**Hand-over after the customer visit: sim racing motion cockpit**

The customer sells to home racers and small sim centres. They want a driving rig whose frame carries a bucket seat, with room for the user's own wheel, pedals and screen, and which moves under the driver. Sessions run for hours a day, indoors, on carpet or hard floor. Nothing may be bolted to the floor.

- **Volume and price:** 300 a year. A middle-priced product.
- **Payload:** 200 kg: driver up to 150 kg, wheel 20, screen 20, pedals 10.
- **Motion with that payload:** at least 130 mm of heave, 7 degrees of pitch and 11 degrees of roll either way, though not all at once. At least 200 mm/s, and 0.5 g in heave.
- **Driver's forces:** 1,000 N forward on the pedals, 500 N rearward on the wheel.
- **Space:** 1.8 x 1.1 m of floor when parked, control gear included.
- **Mass:** 110 kg at most, without payload.
- **Supply:** 230 V single phase, 16 A socket, rated 3,000 W.
- **Seat:** a standard side-mounted bucket seat with two M8 inserts a side, 310 mm apart and 398 mm across. It must move at least 140 mm fore and aft.
- **User's equipment:** makes differ, so mounting positions must adjust without drilling.
- **Safety:** a stop for the rider and one for a helper. If power fails, the rider comes down gently. No hand may be trapped between the moving rig and its control gear (ISO 13854).
- **Upkeep:** greasing without dismantling. The electrics should be visible without opening anything.

We are an ordinary rig builder: sawing, turning, milling, sheet metal, welding and assembly in house or nearby. Suppliers cover castings, mouldings, extrusions, tube bending, rubber, coatings, circuit boards and standard motion and electrical parts.

The designer's answer:

**What the motion asks of the supports**

Heave, pitch and roll are three freedoms, so three posts would do. With one post in front and two behind, at the spacing used here, the support is only 132 mm wide to each side at 100 mm ahead of the middle. A 150 kg driver stepping on the side rail there, 270 mm out, stands 131 mm outside the tipping edge: 20 kg m against about 14 from the empty rig. It tips. Four posts outside the rails keep that step inside the feet.

The posts stand 1,040 mm apart lengthwise and 656 mm across. Pitch of 7 degrees needs 2 x 520 x tan 7 = 128 mm of stroke, and roll of 11 degrees needs 2 x 328 x tan 11 = 128 mm. I choose 150 mm, with 5 mm more at each end before a bumper.

Each post is 527 mm from flange to motor top. Set under the frame, it would lift a 1.2 m seat top to 1.7 m. So the bodies hang beside the rails and ride with the frame, and the rods point down.

**A frame without fixed positions**

A welded frame in 40 x 80 x 2 steel tube is a fair rival at 3.6 kg/m, but every change of wheel or pedals would need new holes. Slotted 6063 profile, 40 x 80, lets the wheel beam, pedal deck and screen arms slide and clamp. The rails are 1,160 mm long and stand on edge. M8 screws pass through them into the tapped cores of the crossbars. At the corners the same screws hold the post brackets.

The pedal deck has two 20 x 60 bars between 10 mm aluminium plates. At 1,000 N on the front bar, each of the four screws that hold them to the rails sees under 0.4 kN. If the foot pushes 150 mm above the bar, that grows to 0.7 kN.

A wheel pull of 500 N puts 250 N x 488 mm = 122 N m on the rail end of each 6 mm joining plate. Its four screws, 28 mm from their centre, must each hold 1.1 kN by friction. That needs a test.

The seat stands on 4 mm S355 mounts. Two front holes and three rear slots give six settings of height and recline, and the mounts slide 160 mm along their rails.

**Force and speed at one post**

The moving mass is the 98 kg rig, less about 25 kg of case, rods and feet, plus 200 kg: 273 kg. On an uneven floor one foot lifts, and one post then carries half: 1.34 kN.

A 750 W servo motor gives 2.39 N m at 3,000 rpm. On a 5 mm lead that is 250 mm/s, and 2.39 x 2π x 0.9 / 0.005 = 2.7 kN rated, 8.1 kN peak. Lifting 1.34 kN steadily takes 1.18 N m, half the rating. A 10 mm lead would double the speed but need 2.37 N m for the same lift, nearly the whole rating, so 5 mm wins. The jaw coupling is rated at 17 N m against a peak of 7.2.

At 0.5 g that post carries 2.0 kN. A pair of 7201 B bearings takes the thrust; their 40 degree contact angle is chosen for the bumpers' loads.

**Feet that have to slide**

The rods stay square to the frame, so at full roll the feet spread from 656 to 673 mm. Rubber soles would grip and load the rods sideways. Acetal pads limit that, at a friction taken as 0.2. The tilt adds a share of its own, sin 12.9 = 0.22, so at full roll a post on the raised side sees up to 1.34 kN x (0.2 + 0.22) = 0.56 kN sideways.

With the rod out, this acts 0.28 m below the bush: 157 N m. The weakest section of the C45 rod is the groove by its M24 thread, 21.8 mm over an 18 mm bore, or 544 mm³. The full moment there would give 289 MPa, against a yield of about 305 for normalised C45. That is too close on a guessed friction, which carpet may raise, and it leaves out notch and fatigue. Friction on carpet, the groove's true moment and its fatigue strength must be settled before release; if the groove proves too weak, the rod needs a thread larger than M24. Each foot has a ball joint in a bronze cup, free to tilt 13 degrees.

**Inside the cylinder**

The barrel is extruded with its screw holes, sensor grooves and keyways; 1,200 barrels of 300 mm use 360 m a year, enough for a die. The bore comes at 49.6 mm and is honed to 50. Two acetal rings guide the piston, and two acetal keys stop it turning: at peak torque each key takes 7.2 / 0.026 / 2, about 140 N.

Small round parts are turned; the cap, flange and motor seat are milled from 6061. At 1,200 a year of each, casting tools would still leave the same bores to machine.

A rubber ring of 90 Shore A stands at each end. I estimate that it stops a full-speed run-in in about 8 mm.

**Where the drives go**

On the frame, the drives would add 13 kg to the moving mass. On the floor they need moving cables and a safe gap. I choose the floor, in a case of bent 1.2 mm galvanised sheet with a glass front.

With the nose fully up, the seat rails' rear edge moves back 36 mm, and sliding feet can add 12. A hand needs 100 mm. That sums to 148, so 150 mm behind the parked frame would do with the seat forward. Slid fully back, the seat takes up to 160 more, so the case stands at 310.

The front motors' cables run back under the rails, and those from the left cross along the rear crossbar. Motor and encoder cables meet in one clamp at the rear right corner. From there they hang in a loop longer than the stroke. The two plug types can't be crossed.

A contactor cuts mains and enable to all drives from either stop: one by the rider's right hand, one on the case lid. It stays off until start is pressed. The motors have no holding brake. Without power the drives short the windings, and the rig sinks onto its bumpers.

**Putting it together and greasing it**

Each cylinder is built on its screw: nut, piston and rod first, then bearing cap, barrel, rod guide and flange, and last coupling, motor seat and motor. Plugged side holes reach the coupling's screws.

Slot nuts go into the profiles before the frame closes. The brackets are bolted on, and later the finished cylinders are lowered into them. The flange's screws are locked in as studs, so only nuts are turned underneath. Then the seat goes on, and the cables are plugged in.

At 15 mm of travel the ball nut's grease nipple faces a port in the barrel. Take out the vent plug and the gun reaches it.

**Check against the brief**

- **Payload, 200 kg:** met on rated thrust, 1.34 kN of 2.7 at the worst post when level, and an estimated 1.8 at full roll. The strength of rods, post brackets and seat mounts has yet to be shown.
- **Heave, pitch, roll:** met, at 150 mm, 8.2 and 12.9 degrees.
- **Speed:** met, 250 mm/s.
- **0.5 g in heave:** to be tested. I estimate 5.2 kN at a rear post for a full 1 g, rotor included. Roll is ramped over at least 0.2 s so that the feet stay down.
- **Pedals, 1,000 N, and wheel, 500 N:** to be tested for slip at the clamped joints.
- **Floor space:** 1.78 x 0.95 m with the case 310 mm behind the frame, but without the bellows. Its folds may stand out 20 mm ahead of the pedal deck; whether they keep to that must still be checked. At full roll the screen beam reaches some 0.23 m further out, which must be kept clear.
- **Mass:** 98 kg as drawn, which leaves 12 for the bellows and the bar. Both must be drawn and weighed before this counts as met.
- **Supply:** met. Lifting the full load at full speed takes an estimated 7 A. All four motors at 750 W would take about 20 A, but on so short a stroke only for moments. Even if they reverse at 1 g without a pause, they speed up half the time, at 125 mm/s on average: 4 x 5.2 kN x 0.125 m/s / 2 = 1.3 kW, or some 9 A.
- **Seat fit and travel:** met, 310 mm between bolts, 398 between the mounts, and 160 of travel.
- **Adjustment without drilling, greasing, visible electrics:** met.
- **Two stops:** met. **Gentle descent:** to be tested.
- **Hand gap to the case:** not yet met. It is 102 mm at worst, if the user sets the case correctly. The rig may wander on its glides, so the gap is checked before each session. A bar from the rear feet must hold the case at its 310 mm, so the floor length is always 1.78 m plus the bellows' folds. How the bar follows the sliding feet has to be worked out.
- **Hours of use a day:** not shown. The life of screws, bearings and glides, and the motors' heat, have to be worked out for a typical ride.
- **Price:** not costed. Parts and hours must be priced, and the customer asked for a target.

Two weak spots remain. A stop lowers the rig and does not hold it, and the space under the rails and their cables closes to 128 mm, so nobody may reach under. A bellows round frame and feet, down to the floor, must close that space at every height; whether it folds into the 128 mm has to be tried. And a full-speed run-in loads the bearings to an estimated 12.4 to 14.6 kN, at worst all that they bear. It counts as a fault, and calls for a bearing check afterwards. Thicker bumpers or larger bearings must still provide a margin.

The model that follows has neither the bellows nor the bar yet. I hold back its release for both, and for the open points above.

design.py (build123d, millimetres) builds the pieces and their assembly, and ends with product, the parts list, where each made piece names the folder of its shop programs. Its other words: bodies: what moves as one, the first standing still; joins: how the copies of a body hold; joints: a tree, each at 0 in the pose drawn; flexible: thin and springy; stops: copies that meet at the end of a range; couples: gears, screws, belts and cables; cables: drawn only; order: each copy with the way it comes from, and how far; show: about six seconds of the product at work; carries: the load of its use; yearly: how many are made in a year; spec: the ratings, loads, sizes and flows of such a product; drives: what moves each axis; tools: tool points with their payload; unit: two parts of one bought reducer or screw. Part 1 of 4:

FILE: design.py
"""Four-post motion cockpit: a slot-profile frame with a bucket seat, carried by four ball-screw cylinders."""

import functools
import math
from collections import defaultdict

from build123d import *


LOW = (Align.CENTER, Align.CENTER, Align.MIN)
HIGH = (Align.CENTER, Align.CENTER, Align.MAX)
UP, DOWN, REAR, FRONT, RIGHT, LEFT = (0, 0, 1), (0, 0, -1), (1, 0, 0), (-1, 0, 0), (0, 1, 0), (0, -1, 0)
PITCH = {3: 0.5, 4: 0.7, 5: 0.8, 6: 1, 8: 1.25, 10: 1.5}
CLEAR = {3: 3.4, 4: 4.5, 5: 5.5, 6: 6.6, 8: 9, 10: 11}
TAP_DRILL = {3: 2.5, 4: 3.3, 5: 4.2, 6: 5, 8: 6.8, 10: 8.5}
DRILL_POINT = 0.18  # of a 140 degree drill, in diameters

# ---------------------------------------------------------------- slot profiles
CELL, SMALL_CELL = 40, 20
# For each grid: half the slot's outline as (across, depth), wall, core hole, corner radius, corner void.
SYSTEM = {
    CELL: ([(4.1, 0), (4.1, 4.5), (6.9, 4.5), (6.9, 2), (10.25, 2), (10.25, 7.75), (5.8, 12.2)], 2, 6.8, 3, 6),
    SMALL_CELL: ([(3.1, 0), (3.1, 1.8), (5.5, 1.8), (5.5, 3.4), (2.9, 6)], 1.5, 4.2, 1.5, 0),
}
LIP, SLOT_DEPTH = 4.5, 12.2  # of the 8 mm slot
SINK_D, SINK_DEPTH = 14, 15  # counterbore for an M8 cap screw
CORE_THREAD = 23
CAP_T, CAP_PIN_D, CAP_PIN_BORE, CAP_PIN_L = 3, 6.4, 3.4, 8  # end cap
CAP_RIBS_D, CAP_RIB, CAP_GRIP = 7.4, 1.4, 4  # crush ribs, 0.6 over the core hole

# ---------------------------------------------------------------- frame
FRAME_L, FRAME_W, FRAME_Z = 1160, 580, 140  # FRAME_Z: its underside, parked
CROSS_L = FRAME_W - 2 * CELL
RAIL_Y, RAIL_Z, FRAME_TOP = (FRAME_W - CELL) / 2, FRAME_Z + CELL, FRAME_Z + 2 * CELL
END_X = (FRAME_L - CELL) / 2  # the end crossbars
SLOTS = (-CELL / 2, CELL / 2)  # the two slots of a broad face
SEAT_BAR_X = 96
SEAT_RAIL_L, SEAT_RAIL_Y = 535, 110
SEAT_RAIL_X = FRAME_L / 2 - SEAT_RAIL_L  # its front end
SEAT_RAIL_BOLTS = (SEAT_BAR_X + CELL / 2, END_X)
UPRIGHT_L, UPRIGHT_X = 575, -215
PLATE_T = 6
JOINT_Z, JOINT_H, JOINT_ROWS = 128, 180, (32, 72, 117, 157)  # joining plate: lower edge, height, screws above that edge
HANGER_D, HANGER_AT = 5, (18, 8)  # the hole by which that plate hangs to be coated
WHEEL_BEAM_Z = 668
CORNER_LEG, CORNER_W, CORNER_T, CORNER_WEB, CORNER_WEB_T, CORNER_HOLE, CORNER_SPOT = 60, 36, 6, 42, 4, 47, 16
BEAM_L, BEAM_X, BEAM_Z, STUB_L = 950, -302, 980, 160
ARM_Z, ARM_TOP_X = 696, -134  # the middle of the arm's four screws; its upper screws, from the upright
ARM = [(-32, -31, 4), (31, -31, 4), (31, 25, 6), (-107, 159, 6), (-107, 319, 4), (-160, 319, 4), (-160, 133, 6), (-60, 12, 6), (-59, 1, 3), (-47, -2, 6)]  # x, z, corner radius
ARM_HOLES = [(x, z) for x in SLOTS for z in SLOTS] + [(ARM_TOP_X, BEAM_Z - ARM_Z + z) for z in SLOTS]
PEDAL_X, PEDAL_Z, PEDAL_SLOPE, PEDAL_L, PEDAL_T = -597, 283, 12.5, 324, 10  # the deck's upper front corner; plates 10 thick
PEDAL_BARS = (32, 292)  # down the slope
PEDAL_BAR_L, PEDAL_THREAD = CROSS_L - 2 * PEDAL_T, 18
PEDAL_BOLTS = [(-505 - PEDAL_X, RAIL_Z + CELL / 2 - PEDAL_Z), (-306 - PEDAL_X, RAIL_Z - CELL / 2 - PEDAL_Z)]
MOUNT_Y, MOUNT_Z, MOUNT_T, MOUNT_R, MOUNT_FOOT = 203, FRAME_TOP + CELL, 4, 4, 113  # seat mount: outer face, underside
MOUNT_X = (35, 415)
MOUNT_EDGE = [(402, 126, 16), (366, 126, 22), (318, 53, 8), (160, 53, 8), (62, 120, 16)]  # x, height, corner radius, from the rear
MOUNT_BOLTS, SEAT_HEIGHT = (73, 383), 83  # x of the seat's inserts, and the height at which it is bolted
FRONT_HOLES, REAR_SLOTS, REAR_SLOT_L = (SEAT_HEIGHT, 60), (102, SEAT_HEIGHT, 64), 20  # any hole goes with any slot, to set height and recline
MOUNT_FOOT_BOLTS = (135, 175, 345, 385)  # hexagon heads for a flat spanner; all behind the rail's own front screw, so that the seat slides 160 back
STATION_X, STATION_OUT, STATION_Z = 165, 40, 365  # the rider's stop and start station, by the right hand; OUT: from the rail
STATION_SIZE, STATION_BOLTS, STATION_THREAD, STATION_BUTTONS = (106, 68, 53), 40, 8, 42
STATION_GLAND_X, STATION_GLAND_L = 41, 18
STAY_W, STAY_L, STAY_T, STAY_R = 60, 70, 5, 8  # its bracket

# ---------------------------------------------------------------- actuator
POST_X, POST_Y, STROKE, LEAD = 520, 328, 150, 5
OVERTRAVEL = 5  # from each end of the working stroke to its bumper
TRAVEL = STROKE + 2 * OVERTRAVEL
BODY, BODY_R, BORE, TIE = 64, 3, 50, 46.5  # bore and screw square of a 50 mm ISO 15552 cylinder
EXTRUDED_BORE, BORE_LEAD_IN = 49.6, 0.8  # the bore before it is honed, and the chamfer round both its mouths
BRACKET_T, BRACKET_R, BRACKET_W, BRACKET_FRONT = 5, 5, 122, 39  # the cold-forming grade S355MC takes this radius
BRACKET_BACK = POST_Y - FRAME_W / 2 - BRACKET_T  # from the axis to the back plate
BRACKET_LIP, BRACKET_CHEEK, BRACKET_HOLE = 23, (30, 92), 46  # heights over the shelf's underside; the cheek at its front and back
BRACKET_BOLT_X = END_X - POST_X
BRACKET_BOLTS = [(-BRACKET_BOLT_X, CELL / 2), (BRACKET_BOLT_X, CELL / 2), (BRACKET_BOLT_X, 3 * CELL / 2)]  # x, and z over the shelf
BACK_PLATE = [(-BRACKET_W / 2, -10, 3), (BRACKET_W / 2, -10, 3), (BRACKET_W / 2, 92, 3), (24, 92, 8), (-BRACKET_W / 2, 30, 8)]
FLANGE_L, FLANGE_T, FLANGE_NOTCH, FLANGE_BOLTS = 100, 12, 23, (84, 32)
FLANGE_SINK_D, FLANGE_SINK, FLANGE_RELIEF = 11, 7, 3  # FLANGE_RELIEF: plain hole under the heads of the screws that stand in it as studs
BARREL_L, BARREL_Z, BARREL_THREAD = 300, FRAME_Z + FLANGE_T, 18
GROOVE_X, GROOVE = 14, [(2.2, 0), (2.2, 1.6), (3.1, 1.6), (3.1, 4.6)]  # sensor grooves: across, depth
KEYWAY_W, KEYWAY_R = 8.3, 28.2
PORT_Z, PORT_D = 248, 10  # M10 x 1: it vents the barrel, and with its plug out a grease gun reaches the ball nut's nipple at 15 of the travel
BEARING_CAP_H, BEARING_CAP_Z = 30, BARREL_Z + BARREL_L
BEARING_ID, BEARING_OD, BEARING_W = 12, 32, 10  # 7201 B, whose 40 degree contact angle takes the thrust at the bumpers
BEARING_SHOULDER, SPIGOT_D, SPIGOT_H = 27, 43.95, 3
GLAND_T, GLAND_BOSS, GLAND_PCD, GLAND_THREAD = 4, 5, 40, 8
GLAND_GAP = 0.2  # its flange stands off the cap, so that its screws press the outer rings
HOUSING_H, HOUSING_Z, HOUSING_BORE, HOUSING_CHAMFER = 80, BEARING_CAP_Z + BEARING_CAP_H, 44, 5  # motor seat
HOUSING_FLANGE_T, HOUSING_SINK_D, HOUSING_SINK = 14, 11, 12
ACCESS = [(-13, 57), (10, 22)]  # x and height of the holes that reach the coupling's screws
ACCESS_THREAD, ACCESS_DEPTH = 11, 24  # the thread ends in the wall, so that a plug can't reach the coupling
MOTOR_Z = HOUSING_Z + HOUSING_H
MOTOR_W, MOTOR_SPIGOT, MOTOR_SPIGOT_H, MOTOR_PCD, MOTOR_SHAFT, MOTOR_SHAFT_L = 80, 70, 3, 90, 19, 35  # 80 mm servo flange
MOTOR_FLANGE_T, MOTOR_BODY_H, MOTOR_CAP_H, MOTOR_CORNER = 8, 81, 24, 5
CAP_SCREW_AT, CAP_SCREW_SEAT = (21, -37), 8  # one of the four screws sunk in the cap's sides
OUTLETS = [(12, 36, -15, 3), (20, 18, 6, 16)]  # of the power and the encoder lead: how far it stands out, width, underside and top on the cap
MOTOR_TORQUE, MOTOR_RPM = 2.39, 3000
SCREW_D, SCREW_L, SCREW_Z = 16, 260, BEARING_CAP_Z + GLAND_BOSS  # ball screw 1605; SCREW_Z: its shoulder
JOURNAL_L, JOURNAL_THREAD, DRIVE_END_D, DRIVE_END_L, TIP_D, TIP_L, TIP_SEAT = 36, 14, 10, 15, 10, 11, 8
NUT_D, NUT_L, NUT_FLANGE_D, NUT_FLANGE_T, NUT_FLATS, NUT_PCD = 28, 50, 48, 10, 40, 38  # SFU1605 nut
NUT_ANGLES = (0, 45, 135, 180, 225, 315)
OIL_THREAD, NIPPLE_L, NIPPLE_H = 8, 6, 3  # the nut's M6 oil hole; thread and head of a funnel nipple DIN 3405 A
BUFFER_T, BUFFER_BORE, BUFFER_SINK_D, BUFFER_SINK = 8, 23, 9, 5.2  # the plate that sinks the nut's screws and meets the top bumper
SPACER_L = BEARING_CAP_H + SPIGOT_H - GLAND_BOSS - 2 * BEARING_W
COUPLING_D, COUPLING_L, COUPLING_HUB, COUPLING_Z = 40, 55, 19.5, SCREW_Z + JOURNAL_L + 1
JAW_L, JAW_ANGLE, JAW_BORE, SPIDER_T, HUB_SLIT, HUB_SEAT = 14, 36, 20, 11, 1.5, 6
TOP_BUMPER = LOW_BUMPER = (47, 36, 20)  # outside, bore, thickness; 90 Shore A; backed by the barrel, it bulges inward and stops a run-in at full speed and thrust in about 8 mm
SLEEVE_D, SLEEVE_BORE, SLEEVE_L = 21.8, 18, 13  # under the gland; it keeps the bulging bumper off the ball track
PISTON_D, PISTON_L, PISTON_THREAD, PISTON_TAPS = 49, 65, 24, 14
BUFFER_TOP = BEARING_CAP_Z - GLAND_T - TOP_BUMPER[2]  # parked, the buffer plate rests on the top bumper
PISTON_TOP = BUFFER_TOP - BUFFER_T - NUT_FLANGE_T
PISTON_Z = PISTON_TOP - PISTON_L
RING_OD, RING_ID, RING_W, RING_GAP, RING_GROOVE_W, RING_GROOVES = 49.8, 46.8, 9.8, 2, 10, (4, 51)  # wear rings
KEY_L, KEY_W, KEY_H, KEY_FLOOR, KEY_Z = 30, 8, 7.3, 20.5, 31.5
KEY_SINK_D, KEY_SINK = 6, 3.8  # for its M3 screw
ROD_D, ROD_BORE, ROD_L, ROD_STUD, ROD_THREAD, ROD_TAPPED, FINE = 29.93, 18, 285, 22, 20, 22, 1.5  # threads M24 and M20 x 1.5
ROD_Z = PISTON_Z + ROD_STUD - ROD_L
BUSH_OD, BUSH_PRESS, BUSH_L, BUSH_Z = 34, 0.06, 30, -20  # in the rod guide, from the barrel's end
SEAL_OD, SEAL_H, SEAL_GROOVE, SEAL_Z = 40, 7, 8, -31
GUIDE_NOSE_D, GUIDE_NOSE_L, GUIDE_COLLAR_D, GUIDE_COLLAR_T = 45, 34, 54, 3
GUIDE_TOP = PISTON_Z - TRAVEL - LOW_BUMPER[2] - BARREL_Z
BALL_R, BALL_Z, BALL_FLAT, NECK_D, NECK_TOP, STUD_L, STUD_KEY, STUD_SOCKET = 11, 21, 8, 14, 11, 14, 6, 5
ROD_END_Z, ROD_END_STUD, ROD_END_TAPPED = BALL_Z + NECK_TOP, 18, 16
ROD_END_L = ROD_Z - ROD_END_Z
HOOK_D, HOOK_DEPTH, HOOK_POINT, HOOK_Z = 4.2, 5, 1.3, 36  # for the 4 mm pin of a hook spanner, DIN 1810 B 30-32
FOOT_D, FOOT_RIM, FOOT_H, FOOT_BOLTS, FOOT_SPOT_D, FOOT_SPOT_Z = 116, 7.5, 22, 84, 17, 10
FOOT_TURN = {-1: 90, 1: 60}  # how the front and the rear feet stand; they turn freely
PAD_T, SOLE_D, SOLE_T, SOLE_SINK, SOLE_HOLE, PAD_HOLE = 4, 104, 8, 8, 16, 12  # the pad is a glide, as the feet slide when the frame tilts
PAD_PCD, PAD_ANGLES, PAD_WEAR = 60, (90, 210, 330), 0.8  # its screws, and how deep their heads lie in it
FOOT_Z = PAD_T + SOLE_T - SOLE_SINK
CUP_D, CUP_H = 30, 8.8  # the ball's bronze seat

# Turned outlines, as (diameter, z) from the lower end up; a third number is the radius of the arc that leads there.
SLEEVE_Z = -GLAND_T - SLEEVE_L
GLAND_OUT = [(SLEEVE_D - 1, SLEEVE_Z), (SLEEVE_D, SLEEVE_Z + 0.5), (SLEEVE_D, -GLAND_T), (BORE - 1.1, -GLAND_T), (BORE - 0.1, 0.5 - GLAND_T), (BORE - 0.1, -GLAND_GAP),
             (BEARING_OD - 0.05, -GLAND_GAP), (BEARING_OD - 0.05, GLAND_BOSS - 0.5), (BEARING_OD - 1.05, GLAND_BOSS)]
GLAND_IN = [(SLEEVE_BORE, SLEEVE_Z), (SLEEVE_BORE, 1), (BEARING_SHOULDER, 1), (BEARING_SHOULDER, GLAND_BOSS)]
GUIDE_OUT = [(GUIDE_NOSE_D - 2.05, -GUIDE_NOSE_L), (GUIDE_NOSE_D - 0.05, 1 - GUIDE_NOSE_L), (GUIDE_NOSE_D - 0.05, -GUIDE_COLLAR_T), (GUIDE_COLLAR_D - 0.4, -GUIDE_COLLAR_T),
             (GUIDE_COLLAR_D - 0.4, 0), (BORE - 0.1, 0), (BORE - 0.1, GUIDE_TOP - 1), (BORE - 1.3, GUIDE_TOP)]
GUIDE_IN = [(30.5, -GUIDE_NOSE_L), (30.5, BUSH_Z), (BUSH_OD, BUSH_Z), (BUSH_OD, BUSH_Z + BUSH_L + 1), (BUSH_OD + 1, BUSH_Z + BUSH_L + 2.5), (BUSH_OD + 1, GUIDE_TOP)]
PISTON_OUT = [(PISTON_D - 2, 0), (PISTON_D, 1), (PISTON_D, PISTON_L - 0.5), (PISTON_D - 1, PISTON_L)]
PISTON_IN = [(PISTON_THREAD, 0), (PISTON_THREAD, 24), (NUT_D, 24), (NUT_D, PISTON_L - 0.8), (NUT_D + 1.6, PISTON_L)]
BUFFER_OUT = [(PISTON_D, 0), (PISTON_D, BUFFER_T - 0.3), (PISTON_D - 0.6, BUFFER_T)]
BUFFER_IN = [(BUFFER_BORE, 0), (BUFFER_BORE, BUFFER_T - 0.5), (BUFFER_BORE + 1, BUFFER_T)]
RING_OUT = [(RING_OD - 0.8, 0), (RING_OD, 1), (RING_OD, RING_W)]
RING_IN = [(RING_ID, 0), (RING_ID, RING_W)]
TIP_RING_OUT = [(ROD_BORE - 1.4, 0), (ROD_BORE - 0.4, 0.8), (ROD_BORE - 0.4, TIP_SEAT - 0.2)]
TIP_RING_IN = [(TIP_D + 0.1, 0), (TIP_D + 0.1, TIP_SEAT - 0.2)]
RELIEF_W, RELIEF = 3, 2.2  # a thread's run-out: width, and how much thinner than the thread
ROD_OUT = [(ROD_D - 2, 0), (ROD_D, 3), (ROD_D, ROD_L - ROD_STUD), (PISTON_THREAD, ROD_L - ROD_STUD), (PISTON_THREAD, ROD_L - 1), (PISTON_THREAD - 2, ROD_L)]
ROD_IN = [(ROD_THREAD, 0), (ROD_THREAD, ROD_TAPPED), (ROD_THREAD - FINE, ROD_TAPPED), (ROD_THREAD - FINE, ROD_TAPPED + 6), (ROD_BORE, ROD_TAPPED + 6.5), (ROD_BORE, ROD_L - 0.8), (ROD_BORE + 1, ROD_L)]
ROD_END_OUT = [(ROD_D - 10, 0), (ROD_D, 5, 5), (ROD_D, ROD_END_L - 0.5), (ROD_D - 1, ROD_END_L), (ROD_THREAD, ROD_END_L), (ROD_THREAD, ROD_END_L + ROD_END_STUD - 1.2), (ROD_THREAD - 2.4, ROD_END_L + ROD_END_STUD)]
STUD_OUT = [(2 * math.sqrt(BALL_R**2 - BALL_FLAT**2), -BALL_FLAT), (NECK_D, math.sqrt(BALL_R**2 - NECK_D**2 / 4), BALL_R), (NECK_D, NECK_TOP), (10, NECK_TOP), (10, NECK_TOP + STUD_L - 1.1), (7.8, NECK_TOP + STUD_L)]
CUP_R, CUP_CENTRE = BALL_R + 0.05, BALL_Z - PAD_T - SOLE_T
CUP_OUT = [(CUP_D - 0.05, 0), (CUP_D - 0.05, CUP_H - 0.5), (CUP_D - 1.05, CUP_H)]
CUP_IN = [(SOLE_HOLE, 0), (SOLE_HOLE, CUP_CENTRE - math.sqrt(CUP_R**2 - SOLE_HOLE**2 / 4)), (2 * math.sqrt(CUP_R**2 - (CUP_CENTRE - CUP_H) ** 2), CUP_H, CUP_R)]
FOOT_OUT = [(FOOT_D - 1, 0), (FOOT_D, 0.5), (FOOT_D, FOOT_RIM), (CUP_D, FOOT_H)]
FOOT_IN = [(SOLE_D + 0.6, 0), (SOLE_D + 0.6, SOLE_SINK), (CUP_D, SOLE_SINK), (CUP_D, SOLE_SINK + CUP_H), (2 * BALL_R + 0.2, SOLE_SINK + CUP_H), (2 * BALL_R + 0.2, BALL_Z - FOOT_Z), (20.5, FOOT_H - 0.8, BALL_R + 0.1), (20.5, FOOT_H)]

# ---------------------------------------------------------------- drive case, about the middle of its floor
CASE_W, CASE_D, CASE_Z, CASE_TOP, SHEET, SHEET_R, CASE_FLANGE = 280, 360, 14, 385, 1.2, 1.2, 22
CASE_GAP = 310  # behind the parked frame; it leaves room for a hand with the seat slid fully back
CASE_AT = (FRAME_L / 2 + CASE_GAP + CASE_W / 2, -20, 0)
WALL_W, TRAY_W, TRAY_L = CASE_W - 2 * SHEET, CASE_W - 4 * SHEET, CASE_D - 2 * (SHEET + SHEET_R)
CASE_H, FLOOR_Z, BACK_Y = CASE_TOP - CASE_Z, CASE_Z + SHEET, CASE_D / 2 - SHEET
CASE_SCREW_IN, CLINCH_HOLE = 13, 5.4  # corner screws from the edges; the hole for a clinch nut M4
WINDOW_X, WINDOW_Z, WINDOW_W, WINDOW_H, GLASS_T, GLASS_LAP, TAPE_T = -12, 200, 202, 326, 4, 9, 1
CASE_FOOT_D, CASE_FEET = 50, (CASE_W - 52, CASE_D - 52)
SKIRT_T, SKIRT_H, SKIRT_BEVEL, SKIRT_HOLE = 5, 76, 14, 9  # the plinth strip on each side; its holes clear the screws' heads
LID_L, LID_FRONT, LID_RELIEF = 2 * BACK_Y - 0.4, 12, 4  # the lid's length, its flange over the glass, and its corner notches
VENT_L, VENT_W, VENT_PITCH, VENT_ROWS, VENT_Z = 60, 4, 10, 8, 135
DRIVE_L, DRIVE_W, DRIVE_H, DRIVE_EAR, DRIVE_BASE = 178, 51, 158, 11, 2
DRIVE_X, DRIVE_YS, DRIVE_BOLTS = -20, (-126, -64, -2, 60), 168
DRIVE_SIGNAL, DRIVE_ENCODER, DRIVE_MOTOR, DRIVE_MAINS, DRIVE_PLUG_H = 14, -26, -48, -68, 24  # plugs along its face
DRIVE_VENTS, DRIVE_LATCHES = ((-40, 35), (-12, 13), (16, 35)), (-64, 12)  # in its side: middle and length of each column of vents; the cover's latches
FAN_AT, FAN_W, FAN_T, FAN_BOLTS, FAN_BORE = (78, 312), 92, 25, 82.5, 88  # x and z on the back wall
BOARD_AT, BOARD_L, BOARD_W, BOARD_T, STANDOFF_L, STANDOFF_D = (-68, 314), 124, 84, 1.6, 8, 4.2
BOARD_HOLES = [(k * (BOARD_L / 2 - 5), s * (BOARD_W / 2 - 5)) for k in (-1, 0, 1) for s in (-1, 1)]
BOARD_PLUGS = {"drive 1": (-41, -34), "drive 2": (-17, -34), "drive 3": (17, -34), "drive 4": (41, -34), "usb": (58, 0),
               "supply": (-45, 34), "contactor": (-28, 34), "stop": (-11, 34), "rider": (15, 34), "fan": (30, 34), "panel": (44, 34)}
DIN_Z, DIN_L, DIN_W, DIN_H, DIN_BOLTS = 205, 250, 35, 7.5, 234  # top-hat rail EN 60715
MODULES = {"Breaker": (94, 36, 82, 70, 2), "Contactor": (52, 45, 80, 74, 5), "Terminals": (-14, 83.2, 72, 46, 16), "Power supply": (-84, 54, 90, 56, 2)}  # x, width, height, depth, ways at each end
BRIDGED = {"L": 0, "N": 2, "switched L": 4, "PE": 8, "switched N": 12}  # the first terminal of each bridged group; a way takes one wire
INLET_AT, INLET_CUT, INLET_BOLTS, INLET_DEEP = (84, 62), (66, 36), 84, 62
ENTRY_AT, ENTRY_CUT, ENTRY_PITCH = (-46, 118), (157, 24), 13
EARTH_AT, STRAP_AT, FRAME_EARTH_Y = (84, 120), (22, 72), 150  # studs for the supply's earth and for the strap to the frame
EARTH_STUD_D, EARTH_STUD_L, TAG_T, TAG_L, NUT_M4_T = 4, 12, 0.8, 22, 3.2
STOP_AT, STOP_HOLE = (14, 146), 22.3
PANEL_AT, PANEL_SIZE = (-36, 16), (112, 84, 22)
PLUG_W, PLUG_L, POWER_CABLE, SIGNAL_CABLE, DATA_CABLE, LANE = 15, 44, 7, 6, 4, 8  # LANE: the pitch of cables that lie side by side
ENCODER_PLUG = (20, 18, 34)  # nine poles in three rows, which the power lead's four-pole housing can't enter
STOP_CABLE = 5
FRAME_CABLES = (POWER_CABLE, SIGNAL_CABLE) * 4 + (STOP_CABLE,)
ENTRY_CABLES = FRAME_CABLES + (DATA_CABLE,) * 2
MAINS_WIRE, FEED_WIRE, CONTROL_WIRE = 3.2, 2.8, 1.8  # 2.5, 1.5 and 0.5 mm2
HANGING_PLUGS = {-1: (-491, -374, 382), 1: (438, -336, 392)}  # of the front and the rear motor on the left
LID_PLUGS = [(-135, -168, 7.5), (114, -112, 7.5), (133, -112, 7.5), (124, -78, 23.5)]  # x, y, and height over the lid
COIL = [(-22, -14, 98, 118), (-28, 6, 88, 92)]  # the spare cable's lower and upper turn: centre and inner radii
RAIL_CLIPS, CROSSBAR_CLIPS, LEAD_CLIPS = (-390, -130, 130, 380), (-140, 60), (300, 400)  # under the rails, inside the rear crossbar, on the right rail
SADDLE_H, TIE_T = 4, 1.2  # a clip's saddle and its tie
CLAMP_W, CLAMP_T, CLAMP_BOLTS = 24, 7, 96  # each half of the clamp in which all cables leave the frame
CLAMP_Y = RAIL_Y - CLAMP_BOLTS / 2

# ---------------------------------------------------------------- bucket seat
# A row is one cut across the seat, from the front edge round the hip to the top of the headrest:
# x and z of the shell's middle, x and z of the padded rim, half width at the rim, half width at the bottom,
# how square the bottom corner is, how far the cloth reaches down the outside, radius of the rim's roll.
SEAT_ROWS = [
    (-16, 318, -27, 318, 226, 190, 3, 24, 7),
    (-14, 334, -38, 346, 244, 190, 4, 44, 17),
    (-6, 346, -42, 398, 253, 190, 6, 70, 22),
    (14, 338, -16, 448, 258, 190, 9, 96, 23),
    (58, 312, 38, 479, 259, 190, 16, 96, 23),
    (130, 300, 117, 492, 252, 190, 26, 76, 23),
    (230, 296, 205, 503, 247, 190, 30, 46, 23),
    (338, 294, 272, 522, 242, 190, 30, 44, 23),
    (426, 311, 315, 553, 243, 190, 22, 54, 23),
    (476, 420, 352, 599, 247, 192, 6, 84, 23),
    (536, 560, 388, 660, 256, 196, 3, 104, 23),
    (574, 690, 422, 733, 270, 200, 2.2, 112, 23),
    (587, 800, 422, 808, 297, 206, 2, 126, 23),
    (590, 880, 423, 890, 307, 206, 2, 146, 23),
    (588, 935, 464, 944, 271, 190, 2, 116, 23),
    (582, 990, 510, 992, 206, 156, 2, 80, 22),
    (588, 1050, 526, 1052, 172, 128, 2, 90, 20),
    (601, 1115, 545, 1118, 142, 110, 2, 100, 19),
    (612, 1160, 567, 1163, 112, 90, 2, 100, 18),
    (613, 1186, 590, 1188, 74, 60, 2, 60, 13),
    (607, 1196, 599, 1197, 36, 30, 2, 20, 5),
]
SHELL_T, FOAM_T = 5, 9  # glass-fibre wall, and the foam under the cloth
SEAM_ANGLE, SEAM_STEP = 135, 1.5  # the lapped seam between the cloth's face and its skirt: how far round the rim's roll, and its step
SHOULDER_ROW, SHOULDER_STEP = 12.8, 3  # the shell's back steps out over the shoulders
CUSHIONS = {  # first and last row, and the crown's height over the shell at even steps between them
    "thigh": (1, 5.5, (36, 72, 96, 112, 126, 140, 145, 138, 124, 102)),
    "base": (5.55, 8.3, (82, 89, 85, 77, 68, 59, 50, 37)),
    "back": (8.7, 10.5, (26, 38, 44, 46, 46, 42, 36, 24)),
}
LAP_SLOT = (6.85, 0.78, 14, 100, 32)  # harness slots: row, how far out toward the rim, slope, length, height
SHOULDER_SLOT = (14.5, 0.5, 0, 88, 44)
BEZEL_W, BEZEL_T, INSERT_D, INSERT_L = 6, 24, 34, 17


# ================================================================ sketches that several pieces share
def outline(corners):
    """A polygon from (x, y, corner radius)."""
    with BuildSketch(mode=Mode.PRIVATE) as sketch:
        Polygon(*[c[:2] for c in corners], align=None)
        for x, y, radius in corners:
            if radius:
                fillet(sketch.vertices().sort_by_distance((x, y, 0))[0], radius)
    face = sketch.face()
    return face if face.normal_at().Z > 0 else -face


def half_section(outside, inside=None):
    """The face that is revolved about z, from a turned piece's outlines."""
    inside = inside or [(0, outside[0][1]), (0, outside[-1][1])]
    spot = lambda p: (p[0] / 2, 0, p[1])
    edges = [Edge.make_line(spot(inside[k]), spot(outside[k])) for k in (0, -1)]
    for run in (outside, inside):
        for a, b in zip(run, run[1:]):
            if len(b) == 2:
                edges.append(Edge.make_line(spot(a), spot(b)))
                continue
            chord = Vector(spot(b)) - Vector(spot(a))
            rise = b[2] - math.sqrt(b[2] ** 2 - chord.length**2 / 4)
            edges.append(Edge.make_three_point_arc(spot(a), Vector(spot(a)) + chord / 2 + Vector(chord.Z, 0, -chord.X).normalized() * rise, spot(b)))
    return Face(Wire.combine(edges)[0])


def band(outside, inside, z0, z1):
    """The half section of a plain ring or groove."""
    return half_section([(outside, z0), (outside, z1)], [(inside, z0), (inside, z1)])


def slot_shape(half):
    """A groove that opens at y = 0 and reaches toward -y, from half its outline."""
    side = [(half[0][0], 1, 0)] + [(a, -d, 0) for a, d in half[1:]]
    return outline(side + [(-a, y, 0) for a, y, _ in side[::-1]])


def cores(cell, cells):
    return [(k - (cells - 1) / 2) * cell for k in range(cells)]


@functools.cache
def profile_section(cell, cells):
    """A slot profile, cells long in x and one cell high."""
    half, wall, core, corner, void = SYSTEM[cell]
    (floor, depth), chamber = half[-1], half[-2][0]
    between = [(cell / 2 - chamber - wall, cell / 2 - wall), (cell / 2 - chamber - wall, chamber), (depth, floor)]
    between += [(x, -y) for x, y in between[::-1]]
    slot, hollow = slot_shape(half), outline([(x, y, 0) for x, y in between] + [(-x, y, 0) for x, y in between[::-1]])
    with BuildSketch(mode=Mode.PRIVATE) as section:
        RectangleRounded(cell * cells, cell, corner)
        with Locations(*[Location((x, s * cell / 2), 90 - 90 * s) for x in cores(cell, cells) for s in (1, -1)], *[Location((s * cell * cells / 2, 0), -90 * s) for s in (1, -1)]):
            add(slot, mode=Mode.SUBTRACT)
        with Locations(*[(x, 0) for x in cores(cell, cells)]):
            Circle(core / 2, mode=Mode.SUBTRACT)
        for x in cores(cell, cells)[1:]:
            with Locations((x - cell / 2, 0)):
                add(hollow, mode=Mode.SUBTRACT)
        if void:
            with GridLocations(cell * cells - 2 * wall - void, cell - 2 * wall - void, 2, 2):
                RectangleRounded(void, void, 1, mode=Mode.SUBTRACT)
    return section.face()


def channel_section(width, left, right, t, r):
    """A bent sheet U that stands on y = 0, with legs of those heights; a leg of 0 leaves an L."""
    w = width / 2
    one = [(w, 0, r + t), (w, right, 0), (w - t, right, 0), (w - t, t, r)] if right else [(w, 0, 0), (w, t, 0)]
    return outline(one + [(t - w, t, r), (t - w, left, 0), (-w, left, 0), (-w, 0, r + t)])


def tapped(d, depth, drilled):
    """A blind tapped hole that goes down from z = 0, with the drill's point."""
    core = TAP_DRILL[d]
    return Solid.revolve(half_section([(0.02, -drilled - DRILL_POINT * core), (core, -drilled), (core, -depth), (d, -depth), (d, 0)]), 360, Axis.Z)


def on_circle(across, angles, z):
    return [(across / 2 * math.cos(math.radians(a)), across / 2 * math.sin(math.radians(a)), z) for a in angles]


def at(origin, z=UP, x=None):
    """The place at origin whose z and x point those ways."""
    return Plane(origin, x_dir=x or (REAR if abs(Vector(z).X) < 0.9 else UP), z_dir=z).location


# ================================================================ frame
def profile(length, cells=2, cell=CELL, sunk=(), through=(), threads=(), thread=(8, CORE_THREAD)):
    """A length of profile along z. sunk, through: holes for M8 at (x, z), the first counterbored from +y; threads: tapped cores at (x, end)."""
    with BuildPart() as bar:
        extrude(profile_section(cell, cells), length, dir=UP)
        for x, z in sunk:
            with Locations(at((x, cell / 2, z), RIGHT)):
                CounterBoreHole(CLEAR[8] / 2, SINK_D / 2, SINK_DEPTH)
        for x, z in through:
            with Locations(at((x, cell / 2, z), RIGHT)):
                Hole(CLEAR[8] / 2)
        for x, end in threads:
            with Locations((x, 0, end * length)):
                Cylinder(thread[0] / 2, 2 * thread[1], mode=Mode.SUBTRACT)
    return bar.part


def rail_holes(hand):
    """Counterbored and plain holes of a side rail; hand is 1 for the left one."""
    return [(hand * CELL / 2, FRAME_L / 2 + SEAT_BAR_X + x) for x in SLOTS], [(x, FRAME_L / 2 + s * END_X) for s in (-1, 1) for x in SLOTS]


SEAT_RAIL_HOLES = [(0, x - SEAT_RAIL_X) for x in SEAT_RAIL_BOLTS]
BEAM_HOLES = [(x, BEAM_L / 2 + s * RAIL_Y) for s in (-1, 1) for x in SLOTS]
CROSSBAR_THREADS = [(x, end) for end in (0, 1) for x in SLOTS]
STUB_THREADS = [(x, 0) for x in SLOTS]
PEDAL_BAR_THREADS = [(x, end) for end in (0, 1) for x in (-SMALL_CELL, SMALL_CELL)]


def make_left_rail():
    sunk, through = rail_holes(1)
    return profile(FRAME_L, sunk=sunk, through=through)


def make_right_rail():
    sunk, through = rail_holes(-1)
    return profile(FRAME_L, sunk=sunk, through=through)


def make_crossbar():
    return profile(CROSS_L, threads=CROSSBAR_THREADS)


def make_seat_rail():
    return profile(SEAT_RAIL_L, cells=1, sunk=SEAT_RAIL_HOLES)


def make_upright():
    return profile(UPRIGHT_L)


def make_wheel_beam():
    return profile(CROSS_L)


def make_stub():
    return profile(STUB_L, threads=STUB_THREADS)


def make_screen_beam():
    return profile(BEAM_L, sunk=BEAM_HOLES)


def make_pedal_bar():
    return profile(PEDAL_BAR_L, cells=3, cell=SMALL_CELL, threads=PEDAL_BAR_THREADS, thread=(5, PEDAL_THREAD))


def make_end_cap():
    with BuildPart() as cap:
        with BuildSketch():
            RectangleRounded(2 * CELL - 0.4, CELL - 0.4, SYSTEM[CELL][3])
        extrude(amount=CAP_T, taper=3)
        fillet(cap.edges().group_by(Axis.Z)[-1], 1)
        with Locations(*[(x, 0, 0) for x in SLOTS]):
            Cone(CAP_PIN_D / 2 - 0.2, CAP_PIN_D / 2, CAP_PIN_L, align=HIGH)
            with PolarLocations((CAP_RIBS_D - CAP_RIB) / 2, 4, 45):
                Cone(CAP_RIB / 2 - 0.05, CAP_RIB / 2, CAP_GRIP, align=HIGH)
                with Locations((0, 0, -CAP_GRIP)):
                    Cone(0.2, CAP_RIB / 2 - 0.05, CAP_PIN_L - CAP_GRIP - 1, align=HIGH)  # the lead-in
            Cone(CAP_PIN_BORE / 2 + 0.15, CAP_PIN_BORE / 2, CAP_PIN_L, align=HIGH, mode=Mode.SUBTRACT)
    return cap.part


def make_joining_plate():
    with BuildPart() as plate:
        with BuildSketch():
            RectangleRounded(2 * CELL, JOINT_H, 3, align=(Align.CENTER, Align.MIN))
            with Locations(*[(x, y) for x in SLOTS for y in JOINT_ROWS]):
                Circle(CLEAR[8] / 2, mode=Mode.SUBTRACT)
            with Locations(HANGER_AT):
                Circle(HANGER_D / 2, mode=Mode.SUBTRACT)
        extrude(amount=PLATE_T)
    return plate.part


def make_cranked_arm():
    with BuildPart() as arm:
        extrude(outline(ARM), PLATE_T)
        with Locations(*ARM_HOLES):
            Hole(CLEAR[8] / 2)
    return arm.part


def corner_section():
    t, leg, web = CORNER_T, CORNER_LEG, CORNER_WEB
    inner = web - CORNER_WEB_T * math.sqrt(2)
    return outline([(0, 0, 1), (leg, 0, 1), (leg, t, 2), (web, t, 1), (t, web, 1), (t, leg, 2), (0, leg, 1)]) - outline([(t, t, 2), (inner, t, 2), (t, inner, 2)])


def make_corner_bracket():
    with BuildPart() as bracket:
        extrude(corner_section(), CORNER_W / 2, both=True)
        with Locations(at((CORNER_HOLE, CORNER_LEG, 0), RIGHT), at((CORNER_LEG, CORNER_HOLE, 0), REAR)):
            CounterBoreHole(CLEAR[8] / 2, CORNER_SPOT / 2, CORNER_LEG - CORNER_T)  # notches the web for the screw's head
    return bracket.part


def on_slope(along, below):
    """x and z from the pedal deck's upper front corner."""
    a = math.radians(PEDAL_SLOPE)
    return along * math.cos(a) - below * math.sin(a), -along * math.sin(a) - below * math.cos(a)


PEDAL_SCREWS = [on_slope(bar + x, SMALL_CELL / 2) for bar in PEDAL_BARS for x in (-SMALL_CELL, SMALL_CELL)]
PEDAL_NOTCH = CELL / 2 - END_X - PEDAL_X + 3  # it passes over the front crossbar
PEDAL_PLATE = [(0, 0, 2), (*on_slope(0, 26), 5), (PEDAL_NOTCH, FRAME_TOP + 4 - PEDAL_Z, 5), (PEDAL_NOTCH, FRAME_Z + 28 - PEDAL_Z, 5), (on_slope(PEDAL_L, 0)[0] - 6, FRAME_Z + 2 - PEDAL_Z, 8), (*on_slope(PEDAL_L, 0), 2)]
CSK = 2.24  # a countersunk head's diameter, in thread diameters


def pedal_plate(hand):
    """Countersunk on its outer face, which is z = 0; hand is 1 for the left plate."""
    with BuildPart() as plate:
        extrude(outline(PEDAL_PLATE), -hand * PEDAL_T)
        with Locations(*PEDAL_BOLTS):
            Hole(CLEAR[8] / 2)
        with Locations(*[at((x, y, 0), (0, 0, hand)) for x, y in PEDAL_SCREWS]):
            CounterSinkHole(CLEAR[5] / 2, CSK * 5 / 2, counter_sink_angle=90)
    return plate.part


def make_left_pedal_plate():
    return pedal_plate(1)


def make_right_pedal_plate():
    return pedal_plate(-1)


def mount_side():
    """The upright leg of a seat mount, as (x, height)."""
    bend = MOUNT_R + MOUNT_T
    return outline([(MOUNT_X[0], 0, 0), (MOUNT_X[1], 0, 0), (MOUNT_X[1], bend, 0), *MOUNT_EDGE, (MOUNT_X[0], bend, 0)])


def make_left_seat_mount():
    with BuildPart() as mount:
        extrude(Plane.YZ.offset(MOUNT_X[0]) * Pos(MOUNT_FOOT / 2, 0) * channel_section(MOUNT_FOOT, 130, 0, MOUNT_T, MOUNT_R), MOUNT_X[1] - MOUNT_X[0], dir=REAR)
        extrude(Plane.XZ * mount_side(), MOUNT_FOOT, dir=RIGHT, mode=Mode.INTERSECT)
        with Locations(*[at((MOUNT_BOLTS[0], 0, z), LEFT) for z in FRONT_HOLES], *[at((x, MOUNT_Y - SEAT_RAIL_Y, 0)) for x in MOUNT_FOOT_BOLTS]):
            Hole(CLEAR[8] / 2)
        with BuildSketch(Plane.XZ), Locations(*[(MOUNT_BOLTS[1], z) for z in REAR_SLOTS]):
            SlotOverall(REAR_SLOT_L, CLEAR[8])
        extrude(amount=-MOUNT_T, mode=Mode.SUBTRACT)
    return mount.part


def make_right_seat_mount():
    with BuildPart() as mount:
        add(make_left_seat_mount())
        mirror(about=Plane.XZ, mode=Mode.REPLACE)
    return mount.part


STAY_HOLES = [(s * STATION_BOLTS / 2, STATION_OUT) for s in (-1, 1)]


def make_stop_bracket():
    """Upside down: the station's seat is z = 0, and the rail's face y = 0."""
    with BuildPart() as bracket:
        extrude(Plane.YZ * Pos(STAY_L / 2, 0) * channel_section(STAY_L, STATION_Z - FRAME_Z - 4, 0, STAY_T, STAY_R), STAY_W / 2, both=True)
        fillet(bracket.edges().filter_by(Axis.Y).group_by(Axis.Z)[-1] + bracket.edges().filter_by(Axis.Z).group_by(Axis.Y)[-1], 6)
        with Locations(*[at((0, 0, STATION_Z - RAIL_Z + z), LEFT) for z in SLOTS]):
            Hole(CLEAR[8] / 2)
        with Locations(*STAY_HOLES):
            Hole(CLEAR[5] / 2)
    return bracket.part


# ================================================================ actuator bracket
def make_shelf():
    """For the rear left and front right posts: the rail lies toward +y, the tall cheek at +x."""
    front, back = BRACKET_CHEEK
    with BuildPart() as shelf:
        extrude(Plane.XZ.offset(BRACKET_FRONT) * channel_section(BRACKET_W, BRACKET_LIP, back, BRACKET_T, BRACKET_R), BRACKET_FRONT + BRACKET_BACK, dir=RIGHT)
        side = outline([(-BRACKET_FRONT, 0, 0), (BRACKET_BACK, 0, 0), (BRACKET_BACK, back, 0), (BRACKET_BACK - 12, back, 6), (-BRACKET_FRONT, front, 6)])
        extrude(Plane.YZ * side, BRACKET_W, both=True, mode=Mode.INTERSECT)
        Hole(BRACKET_HOLE / 2)
        with GridLocations(*FLANGE_BOLTS, 2, 2):
            Hole(CLEAR[6] / 2)
    return shelf.part


def make_mirrored_shelf():
    with BuildPart() as shelf:
        add(make_shelf())
        mirror(about=Plane.YZ, mode=Mode.REPLACE)
    return shelf.part


def make_back_plate():
    with BuildPart() as plate:
        extrude(outline(BACK_PLATE), BRACKET_T)
        with Locations(*BRACKET_BOLTS):
            Hole(CLEAR[8] / 2)
    return plate.part


# ================================================================ actuator
def square(side, corner):
    """A square with its corners cut off."""
    h = side / 2
    return [(x * c - y * s, x * s + y * c, 0) for c, s in ((1, 0), (0, 1), (-1, 0), (0, -1)) for x, y in ((h, h - corner), (h - corner, h))]


def barrel_section(bore_d):
    groove = slot_shape(GROOVE)
    with BuildSketch(mode=Mode.PRIVATE) as section:
        RectangleRounded(BODY, BODY, BODY_R)
        Circle(bore_d / 2, mode=Mode.SUBTRACT)
        RectangleRounded(2 * KEYWAY_R, KEYWAY_W, 0.4, mode=Mode.SUBTRACT)
        with GridLocations(TIE, TIE, 2, 2):
            Circle(TAP_DRILL[6] / 2, mode=Mode.SUBTRACT)
        with Locations(*[Rot(0, 0, a) * Pos(x, BODY / 2) for a in range(0, 360, 90) for x in (-GROOVE_X, GROOVE_X)]):
            add(groove, mode=Mode.SUBTRACT)
    return section.face()


def mouth(end):
    """The edge of bore and keyways in an end face of the barrel."""
    return end.inner_wires().sort_by(SortBy.LENGTH)[-1]


def make_barrel():
    with BuildPart() as barrel:
        extrude(barrel_section(BORE), BARREL_L, dir=UP)
        chamfer([edge for end in barrel.faces().filter_by(Plane.XY) for edge in mouth(end).edges()], BORE_LEAD_IN)
        with Locations((0, 0, 0), (0, 0, BARREL_L)), GridLocations(TIE, TIE, 2, 2):
            Cylinder(6 / 2, 2 * BARREL_THREAD, mode=Mode.SUBTRACT)  # M6
        with Locations(at((0, -BODY / 2, PORT_Z), LEFT)):
            Hole(PORT_D / 2, BODY / 4)
    return barrel.part


FLANGE = [(-FLANGE_L / 2, -BODY / 2, 2), (FLANGE_L / 2, -BODY / 2, 2), (FLANGE_L / 2, FLANGE_NOTCH, 2), (BODY / 2, FLANGE_NOTCH, 4), (BODY / 2, BODY / 2, 3),
          (-BODY / 2, BODY / 2, 3), (-BODY / 2, FLANGE_NOTCH, 4), (-FLANGE_L / 2, FLANGE_NOTCH, 2)]  # the notches pass the bracket's screws
LEAD_IN = 0.5


def bore(d, depth):
    """A bored seat that goes down from z = 0, with its lead-in."""
    return Solid.revolve(half_section([(d, -depth), (d, -LEAD_IN), (d + 2 * LEAD_IN, 0)]), 360, Axis.Z)


def make_flange():
    with BuildPart() as flange:
        extrude(outline(FLANGE), FLANGE_T)
        with Locations((0, 0, FLANGE_T)):
            Hole(GUIDE_NOSE_D / 2)
            add(bore(GUIDE_COLLAR_D, GUIDE_COLLAR_T), mode=Mode.SUBTRACT)
            with GridLocations(*FLANGE_BOLTS, 2, 2):
                CounterBoreHole(6 / 2, CLEAR[6] / 2, FLANGE_RELIEF)  # M6
        with Locations(at((0, 0, 0), DOWN)), GridLocations(TIE, TIE, 2, 2):
            CounterBoreHole(CLEAR[6] / 2, FLANGE_SINK_D / 2, FLANGE_SINK)
    return flange.part


def make_rod_guide():
    with BuildPart() as guide:
        revolve(half_section(GUIDE_OUT, GUIDE_IN), Axis.Z)
        revolve(band(SEAL_OD, ROD_BORE, SEAL_Z, SEAL_Z + SEAL_GROOVE), Axis.Z, mode=Mode.SUBTRACT)
    return guide.part


def make_bearing_cap():
    with BuildPart() as cap:
        with BuildSketch():
            RectangleRounded(BODY, BODY, BODY_R)
        extrude(amount=BEARING_CAP_H)
        with Locations((0, 0, BEARING_CAP_H)):
            Cylinder(SPIGOT_D / 2, SPIGOT_H, align=LOW)
        chamfer(cap.edges().group_by(Axis.Z)[-1], LEAD_IN)
        Hole(BEARING_SHOULDER / 2)
        with GridLocations(TIE, TIE, 2, 2):
            Hole(CLEAR[6] / 2)
        with Locations(at((0, 0, 0), DOWN)):
            add(bore(BEARING_OD, GLAND_BOSS + 2 * BEARING_W), mode=Mode.SUBTRACT)
            with PolarLocations(GLAND_PCD / 2, 4):
                add(tapped(3, GLAND_THREAD, GLAND_THREAD + 2), mode=Mode.SUBTRACT)
    return cap.part


def make_gland():
    with BuildPart() as gland:
        revolve(half_section(GLAND_OUT, GLAND_IN), Axis.Z)
        with Locations(at((0, 0, -GLAND_T), DOWN)), PolarLocations(GLAND_PCD / 2, 4):
            CounterSinkHole(CLEAR[3] / 2, CSK * 3 / 2, counter_sink_angle=90)
    return gland.part


def make_motor_seat():
    with BuildPart() as seat:
        extrude(outline(square(BODY, HOUSING_CHAMFER)), HOUSING_H)
        extrude(Pos(0, 0, HOUSING_H) * outline(square(MOTOR_W, MOTOR_CORNER)), -HOUSING_FLANGE_T)
        with Locations(at((0, 0, 0), DOWN)):
            add(bore(HOUSING_BORE, HOUSING_H), mode=Mode.SUBTRACT)
        with Locations((0, 0, HOUSING_H)):
            add(bore(MOTOR_SPIGOT, MOTOR_SPIGOT_H + 0.5), mode=Mode.SUBTRACT)
            with GridLocations(TIE, TIE, 2, 2):
                CounterBoreHole(CLEAR[6] / 2, HOUSING_SINK_D / 2, HOUSING_SINK)
            with PolarLocations(MOTOR_PCD / 2, 4, 45):
                Hole(6 / 2, HOUSING_FLANGE_T)  # M6
        with Locations(*[at((x, -BODY / 2, z), LEFT) for x, z in ACCESS]):
            add(tapped(8, ACCESS_THREAD, ACCESS_DEPTH), mode=Mode.SUBTRACT)
    return seat.part

def make_piston():
    with BuildPart() as piston:
        revolve(half_section(PISTON_OUT, PISTON_IN), Axis.Z)
        for z in RING_GROOVES:
            revolve(band(BORE, RING_ID, z, z + RING_GROOVE_W), Axis.Z, mode=Mode.SUBTRACT)
        with Locations(*on_circle(NUT_PCD, NUT_ANGLES, PISTON_L)):
            add(tapped(5, PISTON_TAPS, PISTON_TAPS + 3), mode=Mode.SUBTRACT)
        with BuildSketch(*[Plane((s * KEY_FLOOR, 0, KEY_Z), UP, (s, 0, 0)) for s in (1, -1)]):
            SlotOverall(KEY_L, KEY_W)
        extrude(amount=KEY_H, mode=Mode.SUBTRACT)
        with Locations(at((0, 0, KEY_Z), REAR)):
            Hole(3 / 2)  # M3
    return piston.part


def make_buffer_plate():
    with BuildPart() as plate:
        revolve(half_section(BUFFER_OUT, BUFFER_IN), Axis.Z)
        with Locations(*on_circle(NUT_PCD, NUT_ANGLES, BUFFER_T)):
            CounterBoreHole(CLEAR[5] / 2, BUFFER_SINK_D / 2, BUFFER_SINK)
    return plate.part


def make_wear_ring():
    with BuildPart() as ring:
        revolve(half_section(RING_OUT, RING_IN), Axis.Z)
        with Locations((0, RING_OD / 2, 0)):
            Box(RING_GAP, 10, 3 * RING_W, mode=Mode.SUBTRACT)  # it opens here to go over the piston
    return ring.part


def make_guide_key():
    with BuildPart() as key:
        with BuildSketch():
            SlotOverall(KEY_L - 0.2, KEY_W - 0.04)
        extrude(amount=KEY_H)
        with Locations((0, 0, KEY_H)):
            CounterBoreHole(CLEAR[3] / 2, KEY_SINK_D / 2, KEY_SINK)
    return key.part


def make_tip_ring():
    with BuildPart() as ring:
        revolve(half_section(TIP_RING_OUT, TIP_RING_IN), Axis.Z)
    return ring.part


def make_rod():
    shoulder = ROD_L - ROD_STUD
    with BuildPart() as rod:
        revolve(half_section(ROD_OUT, ROD_IN), Axis.Z)
        revolve(band(BORE, PISTON_THREAD - RELIEF, shoulder, shoulder + RELIEF_W), Axis.Z, mode=Mode.SUBTRACT)
    return rod.part


def make_rod_end():
    with BuildPart() as end:
        revolve(half_section(ROD_END_OUT), Axis.Z)
        revolve(band(BORE, ROD_THREAD - RELIEF, ROD_END_L, ROD_END_L + RELIEF_W), Axis.Z, mode=Mode.SUBTRACT)
        with Locations(at((0, 0, 0), DOWN)):
            add(tapped(10, ROD_END_TAPPED, ROD_END_TAPPED + 5), mode=Mode.SUBTRACT)
        with Locations(at((0, ROD_D / 2, HOOK_Z), RIGHT)):
            add(Solid.revolve(half_section([(0.02, -HOOK_DEPTH - HOOK_POINT), (HOOK_D, -HOOK_DEPTH), (HOOK_D, 0)]), 360, Axis.Z), mode=Mode.SUBTRACT)
    return end.part


def make_ball_stud():
    with BuildPart() as stud:
        revolve(half_section(STUD_OUT), Axis.Z)
        revolve(band(NECK_D, 10 - RELIEF, NECK_TOP, NECK_TOP + RELIEF_W), Axis.Z, mode=Mode.SUBTRACT)
        with BuildSketch(Plane.XY.offset(-BALL_FLAT)):
            RegularPolygon(STUD_KEY / 2, 6, major_radius=False)
        extrude(amount=STUD_SOCKET, mode=Mode.SUBTRACT)
        with Locations((0, 0, -BALL_FLAT)):
            Hole(STUD_KEY / 2 + 0.05, STUD_SOCKET + 2)  # the broach's pilot
    return stud.part


def make_ball_cup():
    with BuildPart() as cup:
        revolve(half_section(CUP_OUT, CUP_IN), Axis.Z)
    return cup.part


def make_foot_disc():
    with BuildPart() as disc:
        revolve(half_section(FOOT_OUT, FOOT_IN), Axis.Z)
        with Locations((0, 0, FOOT_H)), PolarLocations(FOOT_BOLTS / 2, 2):
            CounterBoreHole(CLEAR[10] / 2, FOOT_SPOT_D / 2, FOOT_H - FOOT_SPOT_Z)
    return disc.part


def sole_shape(t, holes):
    with BuildPart() as sole:
        Cylinder(SOLE_D / 2, t, align=LOW)
        Hole(SOLE_HOLE / 2)  # a key reaches the ball stud through it
        with PolarLocations(FOOT_BOLTS / 2, 2):
            Hole(holes / 2)
    return sole.part


def make_sole():
    with BuildPart() as sole:
        add(sole_shape(SOLE_T, 10))  # M10
        with Locations(*on_circle(PAD_PCD, PAD_ANGLES, 0)):
            Hole(3 / 2)  # M3
    return sole.part


PAD_SINK_D = CSK * 3 + 2 * PAD_WEAR


def make_foot_pad():
    with BuildPart() as pad:
        add(sole_shape(PAD_T, PAD_HOLE))
        with Locations(*[at(p, DOWN) for p in on_circle(PAD_PCD, PAD_ANGLES, 0)]):
            CounterSinkHole(CLEAR[3] / 2, PAD_SINK_D / 2, counter_sink_angle=90)
    return pad.part


def ring(outside, inside, t):
    with BuildPart() as part:
        revolve(band(outside, inside, 0, t), Axis.Z)
    return part.part


def make_top_bumper():
    return ring(*TOP_BUMPER)


def make_low_bumper():
    return ring(*LOW_BUMPER)


# ================================================================ drive case
def grid(centre, across, high):
    return [(centre[0] + s * across / 2, centre[1] + t * high / 2) for s in (-1, 1) for t in (-1, 1)]


def pair(centre, apart):
    return [(centre[0] + s * apart / 2, centre[1]) for s in (-1, 1)]


def case_channel(width, length, screw_y, screw_d, cutouts):
    """A panel that lies on z = 0, with a flange up at each side in x, and a screw hole at each end of each flange."""
    with BuildPart() as panel:
        extrude(Plane.XZ * channel_section(width, CASE_FLANGE, CASE_FLANGE, SHEET, SHEET_R), length / 2, both=True)
        with Locations(*[at((0, s * screw_y, CASE_SCREW_IN), REAR) for s in (-1, 1)]):
            Hole(screw_d / 2)
        extrude(cutouts, SHEET, dir=UP, mode=Mode.SUBTRACT)
    return panel.part


WALL = (WALL_W, CASE_H, CASE_H / 2 - CASE_SCREW_IN, CLEAR[4])
TRAY_SCREWS = (CASE_D / 2 - CASE_SCREW_IN, CLINCH_HOLE)
BOARD_SCREWS = [(BOARD_AT[0] + x, BOARD_AT[1] + z) for x, z in BOARD_HOLES]
CASE_MID = (CASE_Z + CASE_TOP) / 2
DRIVE_SCREWS = [p for y in DRIVE_YS for p in pair((DRIVE_X, y), DRIVE_BOLTS)]


def front_cutouts():
    """Seen from inside, so x is reversed."""
    with BuildSketch(mode=Mode.PRIVATE) as cut:
        with Locations((-WINDOW_X, WINDOW_Z - CASE_MID)):
            RectangleRounded(WINDOW_W, WINDOW_H, 2)
    return cut.faces()


def back_cutouts():
    with BuildSketch(mode=Mode.PRIVATE) as cut:
        with Locations((0, -CASE_MID)):
            for spots, d in ((grid(FAN_AT, FAN_BOLTS, FAN_BOLTS), 5.5), (BOARD_SCREWS, STANDOFF_D), (pair(INLET_AT, INLET_BOLTS), CLINCH_HOLE), (pair((0, DIN_Z), DIN_BOLTS), CLEAR[4]), ([EARTH_AT, STRAP_AT], EARTH_STUD_D)):
                with Locations(*spots):
                    Circle(d / 2)
            for spot, size in ((INLET_AT, INLET_CUT), (ENTRY_AT, ENTRY_CUT)):
                with Locations(spot):
                    RectangleRounded(*size, 2)
            for rise in range(-36, 37, 6):  # the fan's guard
                with Locations((FAN_AT[0], FAN_AT[1] + rise)):
                    SlotOverall(2 * math.sqrt((FAN_BORE / 2) ** 2 - rise**2) - 4, VENT_W)
    return cut.faces()


def floor_cutouts():
    with BuildSketch(mode=Mode.PRIVATE) as cut:
        with Locations(*DRIVE_SCREWS, *grid((0, 0), *CASE_FEET)):
            Circle(CLINCH_HOLE / 2)
    return cut.faces()


def lid_cutouts():
    """Seen from inside, so y is reversed."""
    with BuildSketch(mode=Mode.PRIVATE) as cut:
        with Locations((STOP_AT[0], -STOP_AT[1])):
            Circle(STOP_HOLE / 2)  # for a 22 mm button, IEC 60947-5-1
    return cut.faces()


def make_case_front():
    return case_channel(*WALL, front_cutouts())


def make_case_back():
    return case_channel(*WALL, back_cutouts())


def make_case_floor():
    return case_channel(TRAY_W, TRAY_L, *TRAY_SCREWS, floor_cutouts())


def make_case_lid():
    """Flanged all round; the rear flange bears a blow on the stop button."""
    channel = case_channel(TRAY_W, LID_L - 2 * LID_RELIEF, *TRAY_SCREWS, lid_cutouts())
    with BuildPart() as lid:
        extrude(Plane.YZ * channel_section(LID_L, CASE_FLANGE, LID_FRONT, SHEET, SHEET_R), TRAY_W / 2 - LID_RELIEF, both=True)
        extrude(lid_cutouts(), SHEET, dir=UP, mode=Mode.SUBTRACT)
        add(channel)
    return lid.part


def make_case_side():
    with BuildPart() as side:
        with BuildSketch():
            RectangleRounded(TRAY_L, CASE_H, 2)
            with GridLocations(CASE_D - 2 * CASE_SCREW_IN, CASE_H - 2 * CASE_SCREW_IN, 2, 2):
                Circle(CLEAR[4] / 2, mode=Mode.SUBTRACT)
            with Locations((0, VENT_Z - CASE_MID)), GridLocations(VENT_L + 10, VENT_PITCH, 4, VENT_ROWS):
                SlotOverall(VENT_L, VENT_W, mode=Mode.SUBTRACT)
        extrude(amount=SHEET)
    return side.part


SKIRT = [(0, 0, 0), (SKIRT_T, 0, 1), (SKIRT_T, SKIRT_H - SKIRT_BEVEL, 0), (1.5, SKIRT_H, 0), (0, SKIRT_H, 0)]
SKIRT_HOLES = [(SKIRT_T, CASE_SCREW_IN, s * (CASE_D / 2 - CASE_SCREW_IN)) for s in (-1, 1)]


def make_case_skirt():
    with BuildPart() as skirt:
        extrude(outline(SKIRT), TRAY_L / 2, both=True)
        with Locations(*[at(p, REAR) for p in SKIRT_HOLES]):
            Hole(SKIRT_HOLE / 2)
    return skirt.part


def make_window_tape():
    with BuildPart() as tape:
        with BuildSketch():
            RectangleRounded(WINDOW_W + 2 * GLASS_LAP, WINDOW_H + 2 * GLASS_LAP, 2)
            RectangleRounded(WINDOW_W + 2, WINDOW_H + 2, 2, mode=Mode.SUBTRACT)
        extrude(amount=TAPE_T)
    return tape.part


def make_interface_board():
    with BuildPart() as board:
        with BuildSketch():
            Rectangle(BOARD_L, BOARD_W)
            with Locations(*BOARD_HOLES):
                Circle(3.2 / 2, mode=Mode.SUBTRACT)
        extrude(amount=BOARD_T)
    return board.part


# ================================================================ bucket seat, bought complete
def faired(sizes, t):
    """The size at t, counted in steps, on a smooth curve through the given ones."""
    k = min(int(t), len(sizes) - 2)
    q, r, f = sizes[k], sizes[k + 1], t - k
    p = sizes[k - 1] if k else 2 * q - r
    s = sizes[k + 2] if k + 2 < len(sizes) else 2 * r - q
    return q + f * (r - p + f * (2 * p - 5 * q + 4 * r - s + f * (3 * (q - r) + s - p))) / 2
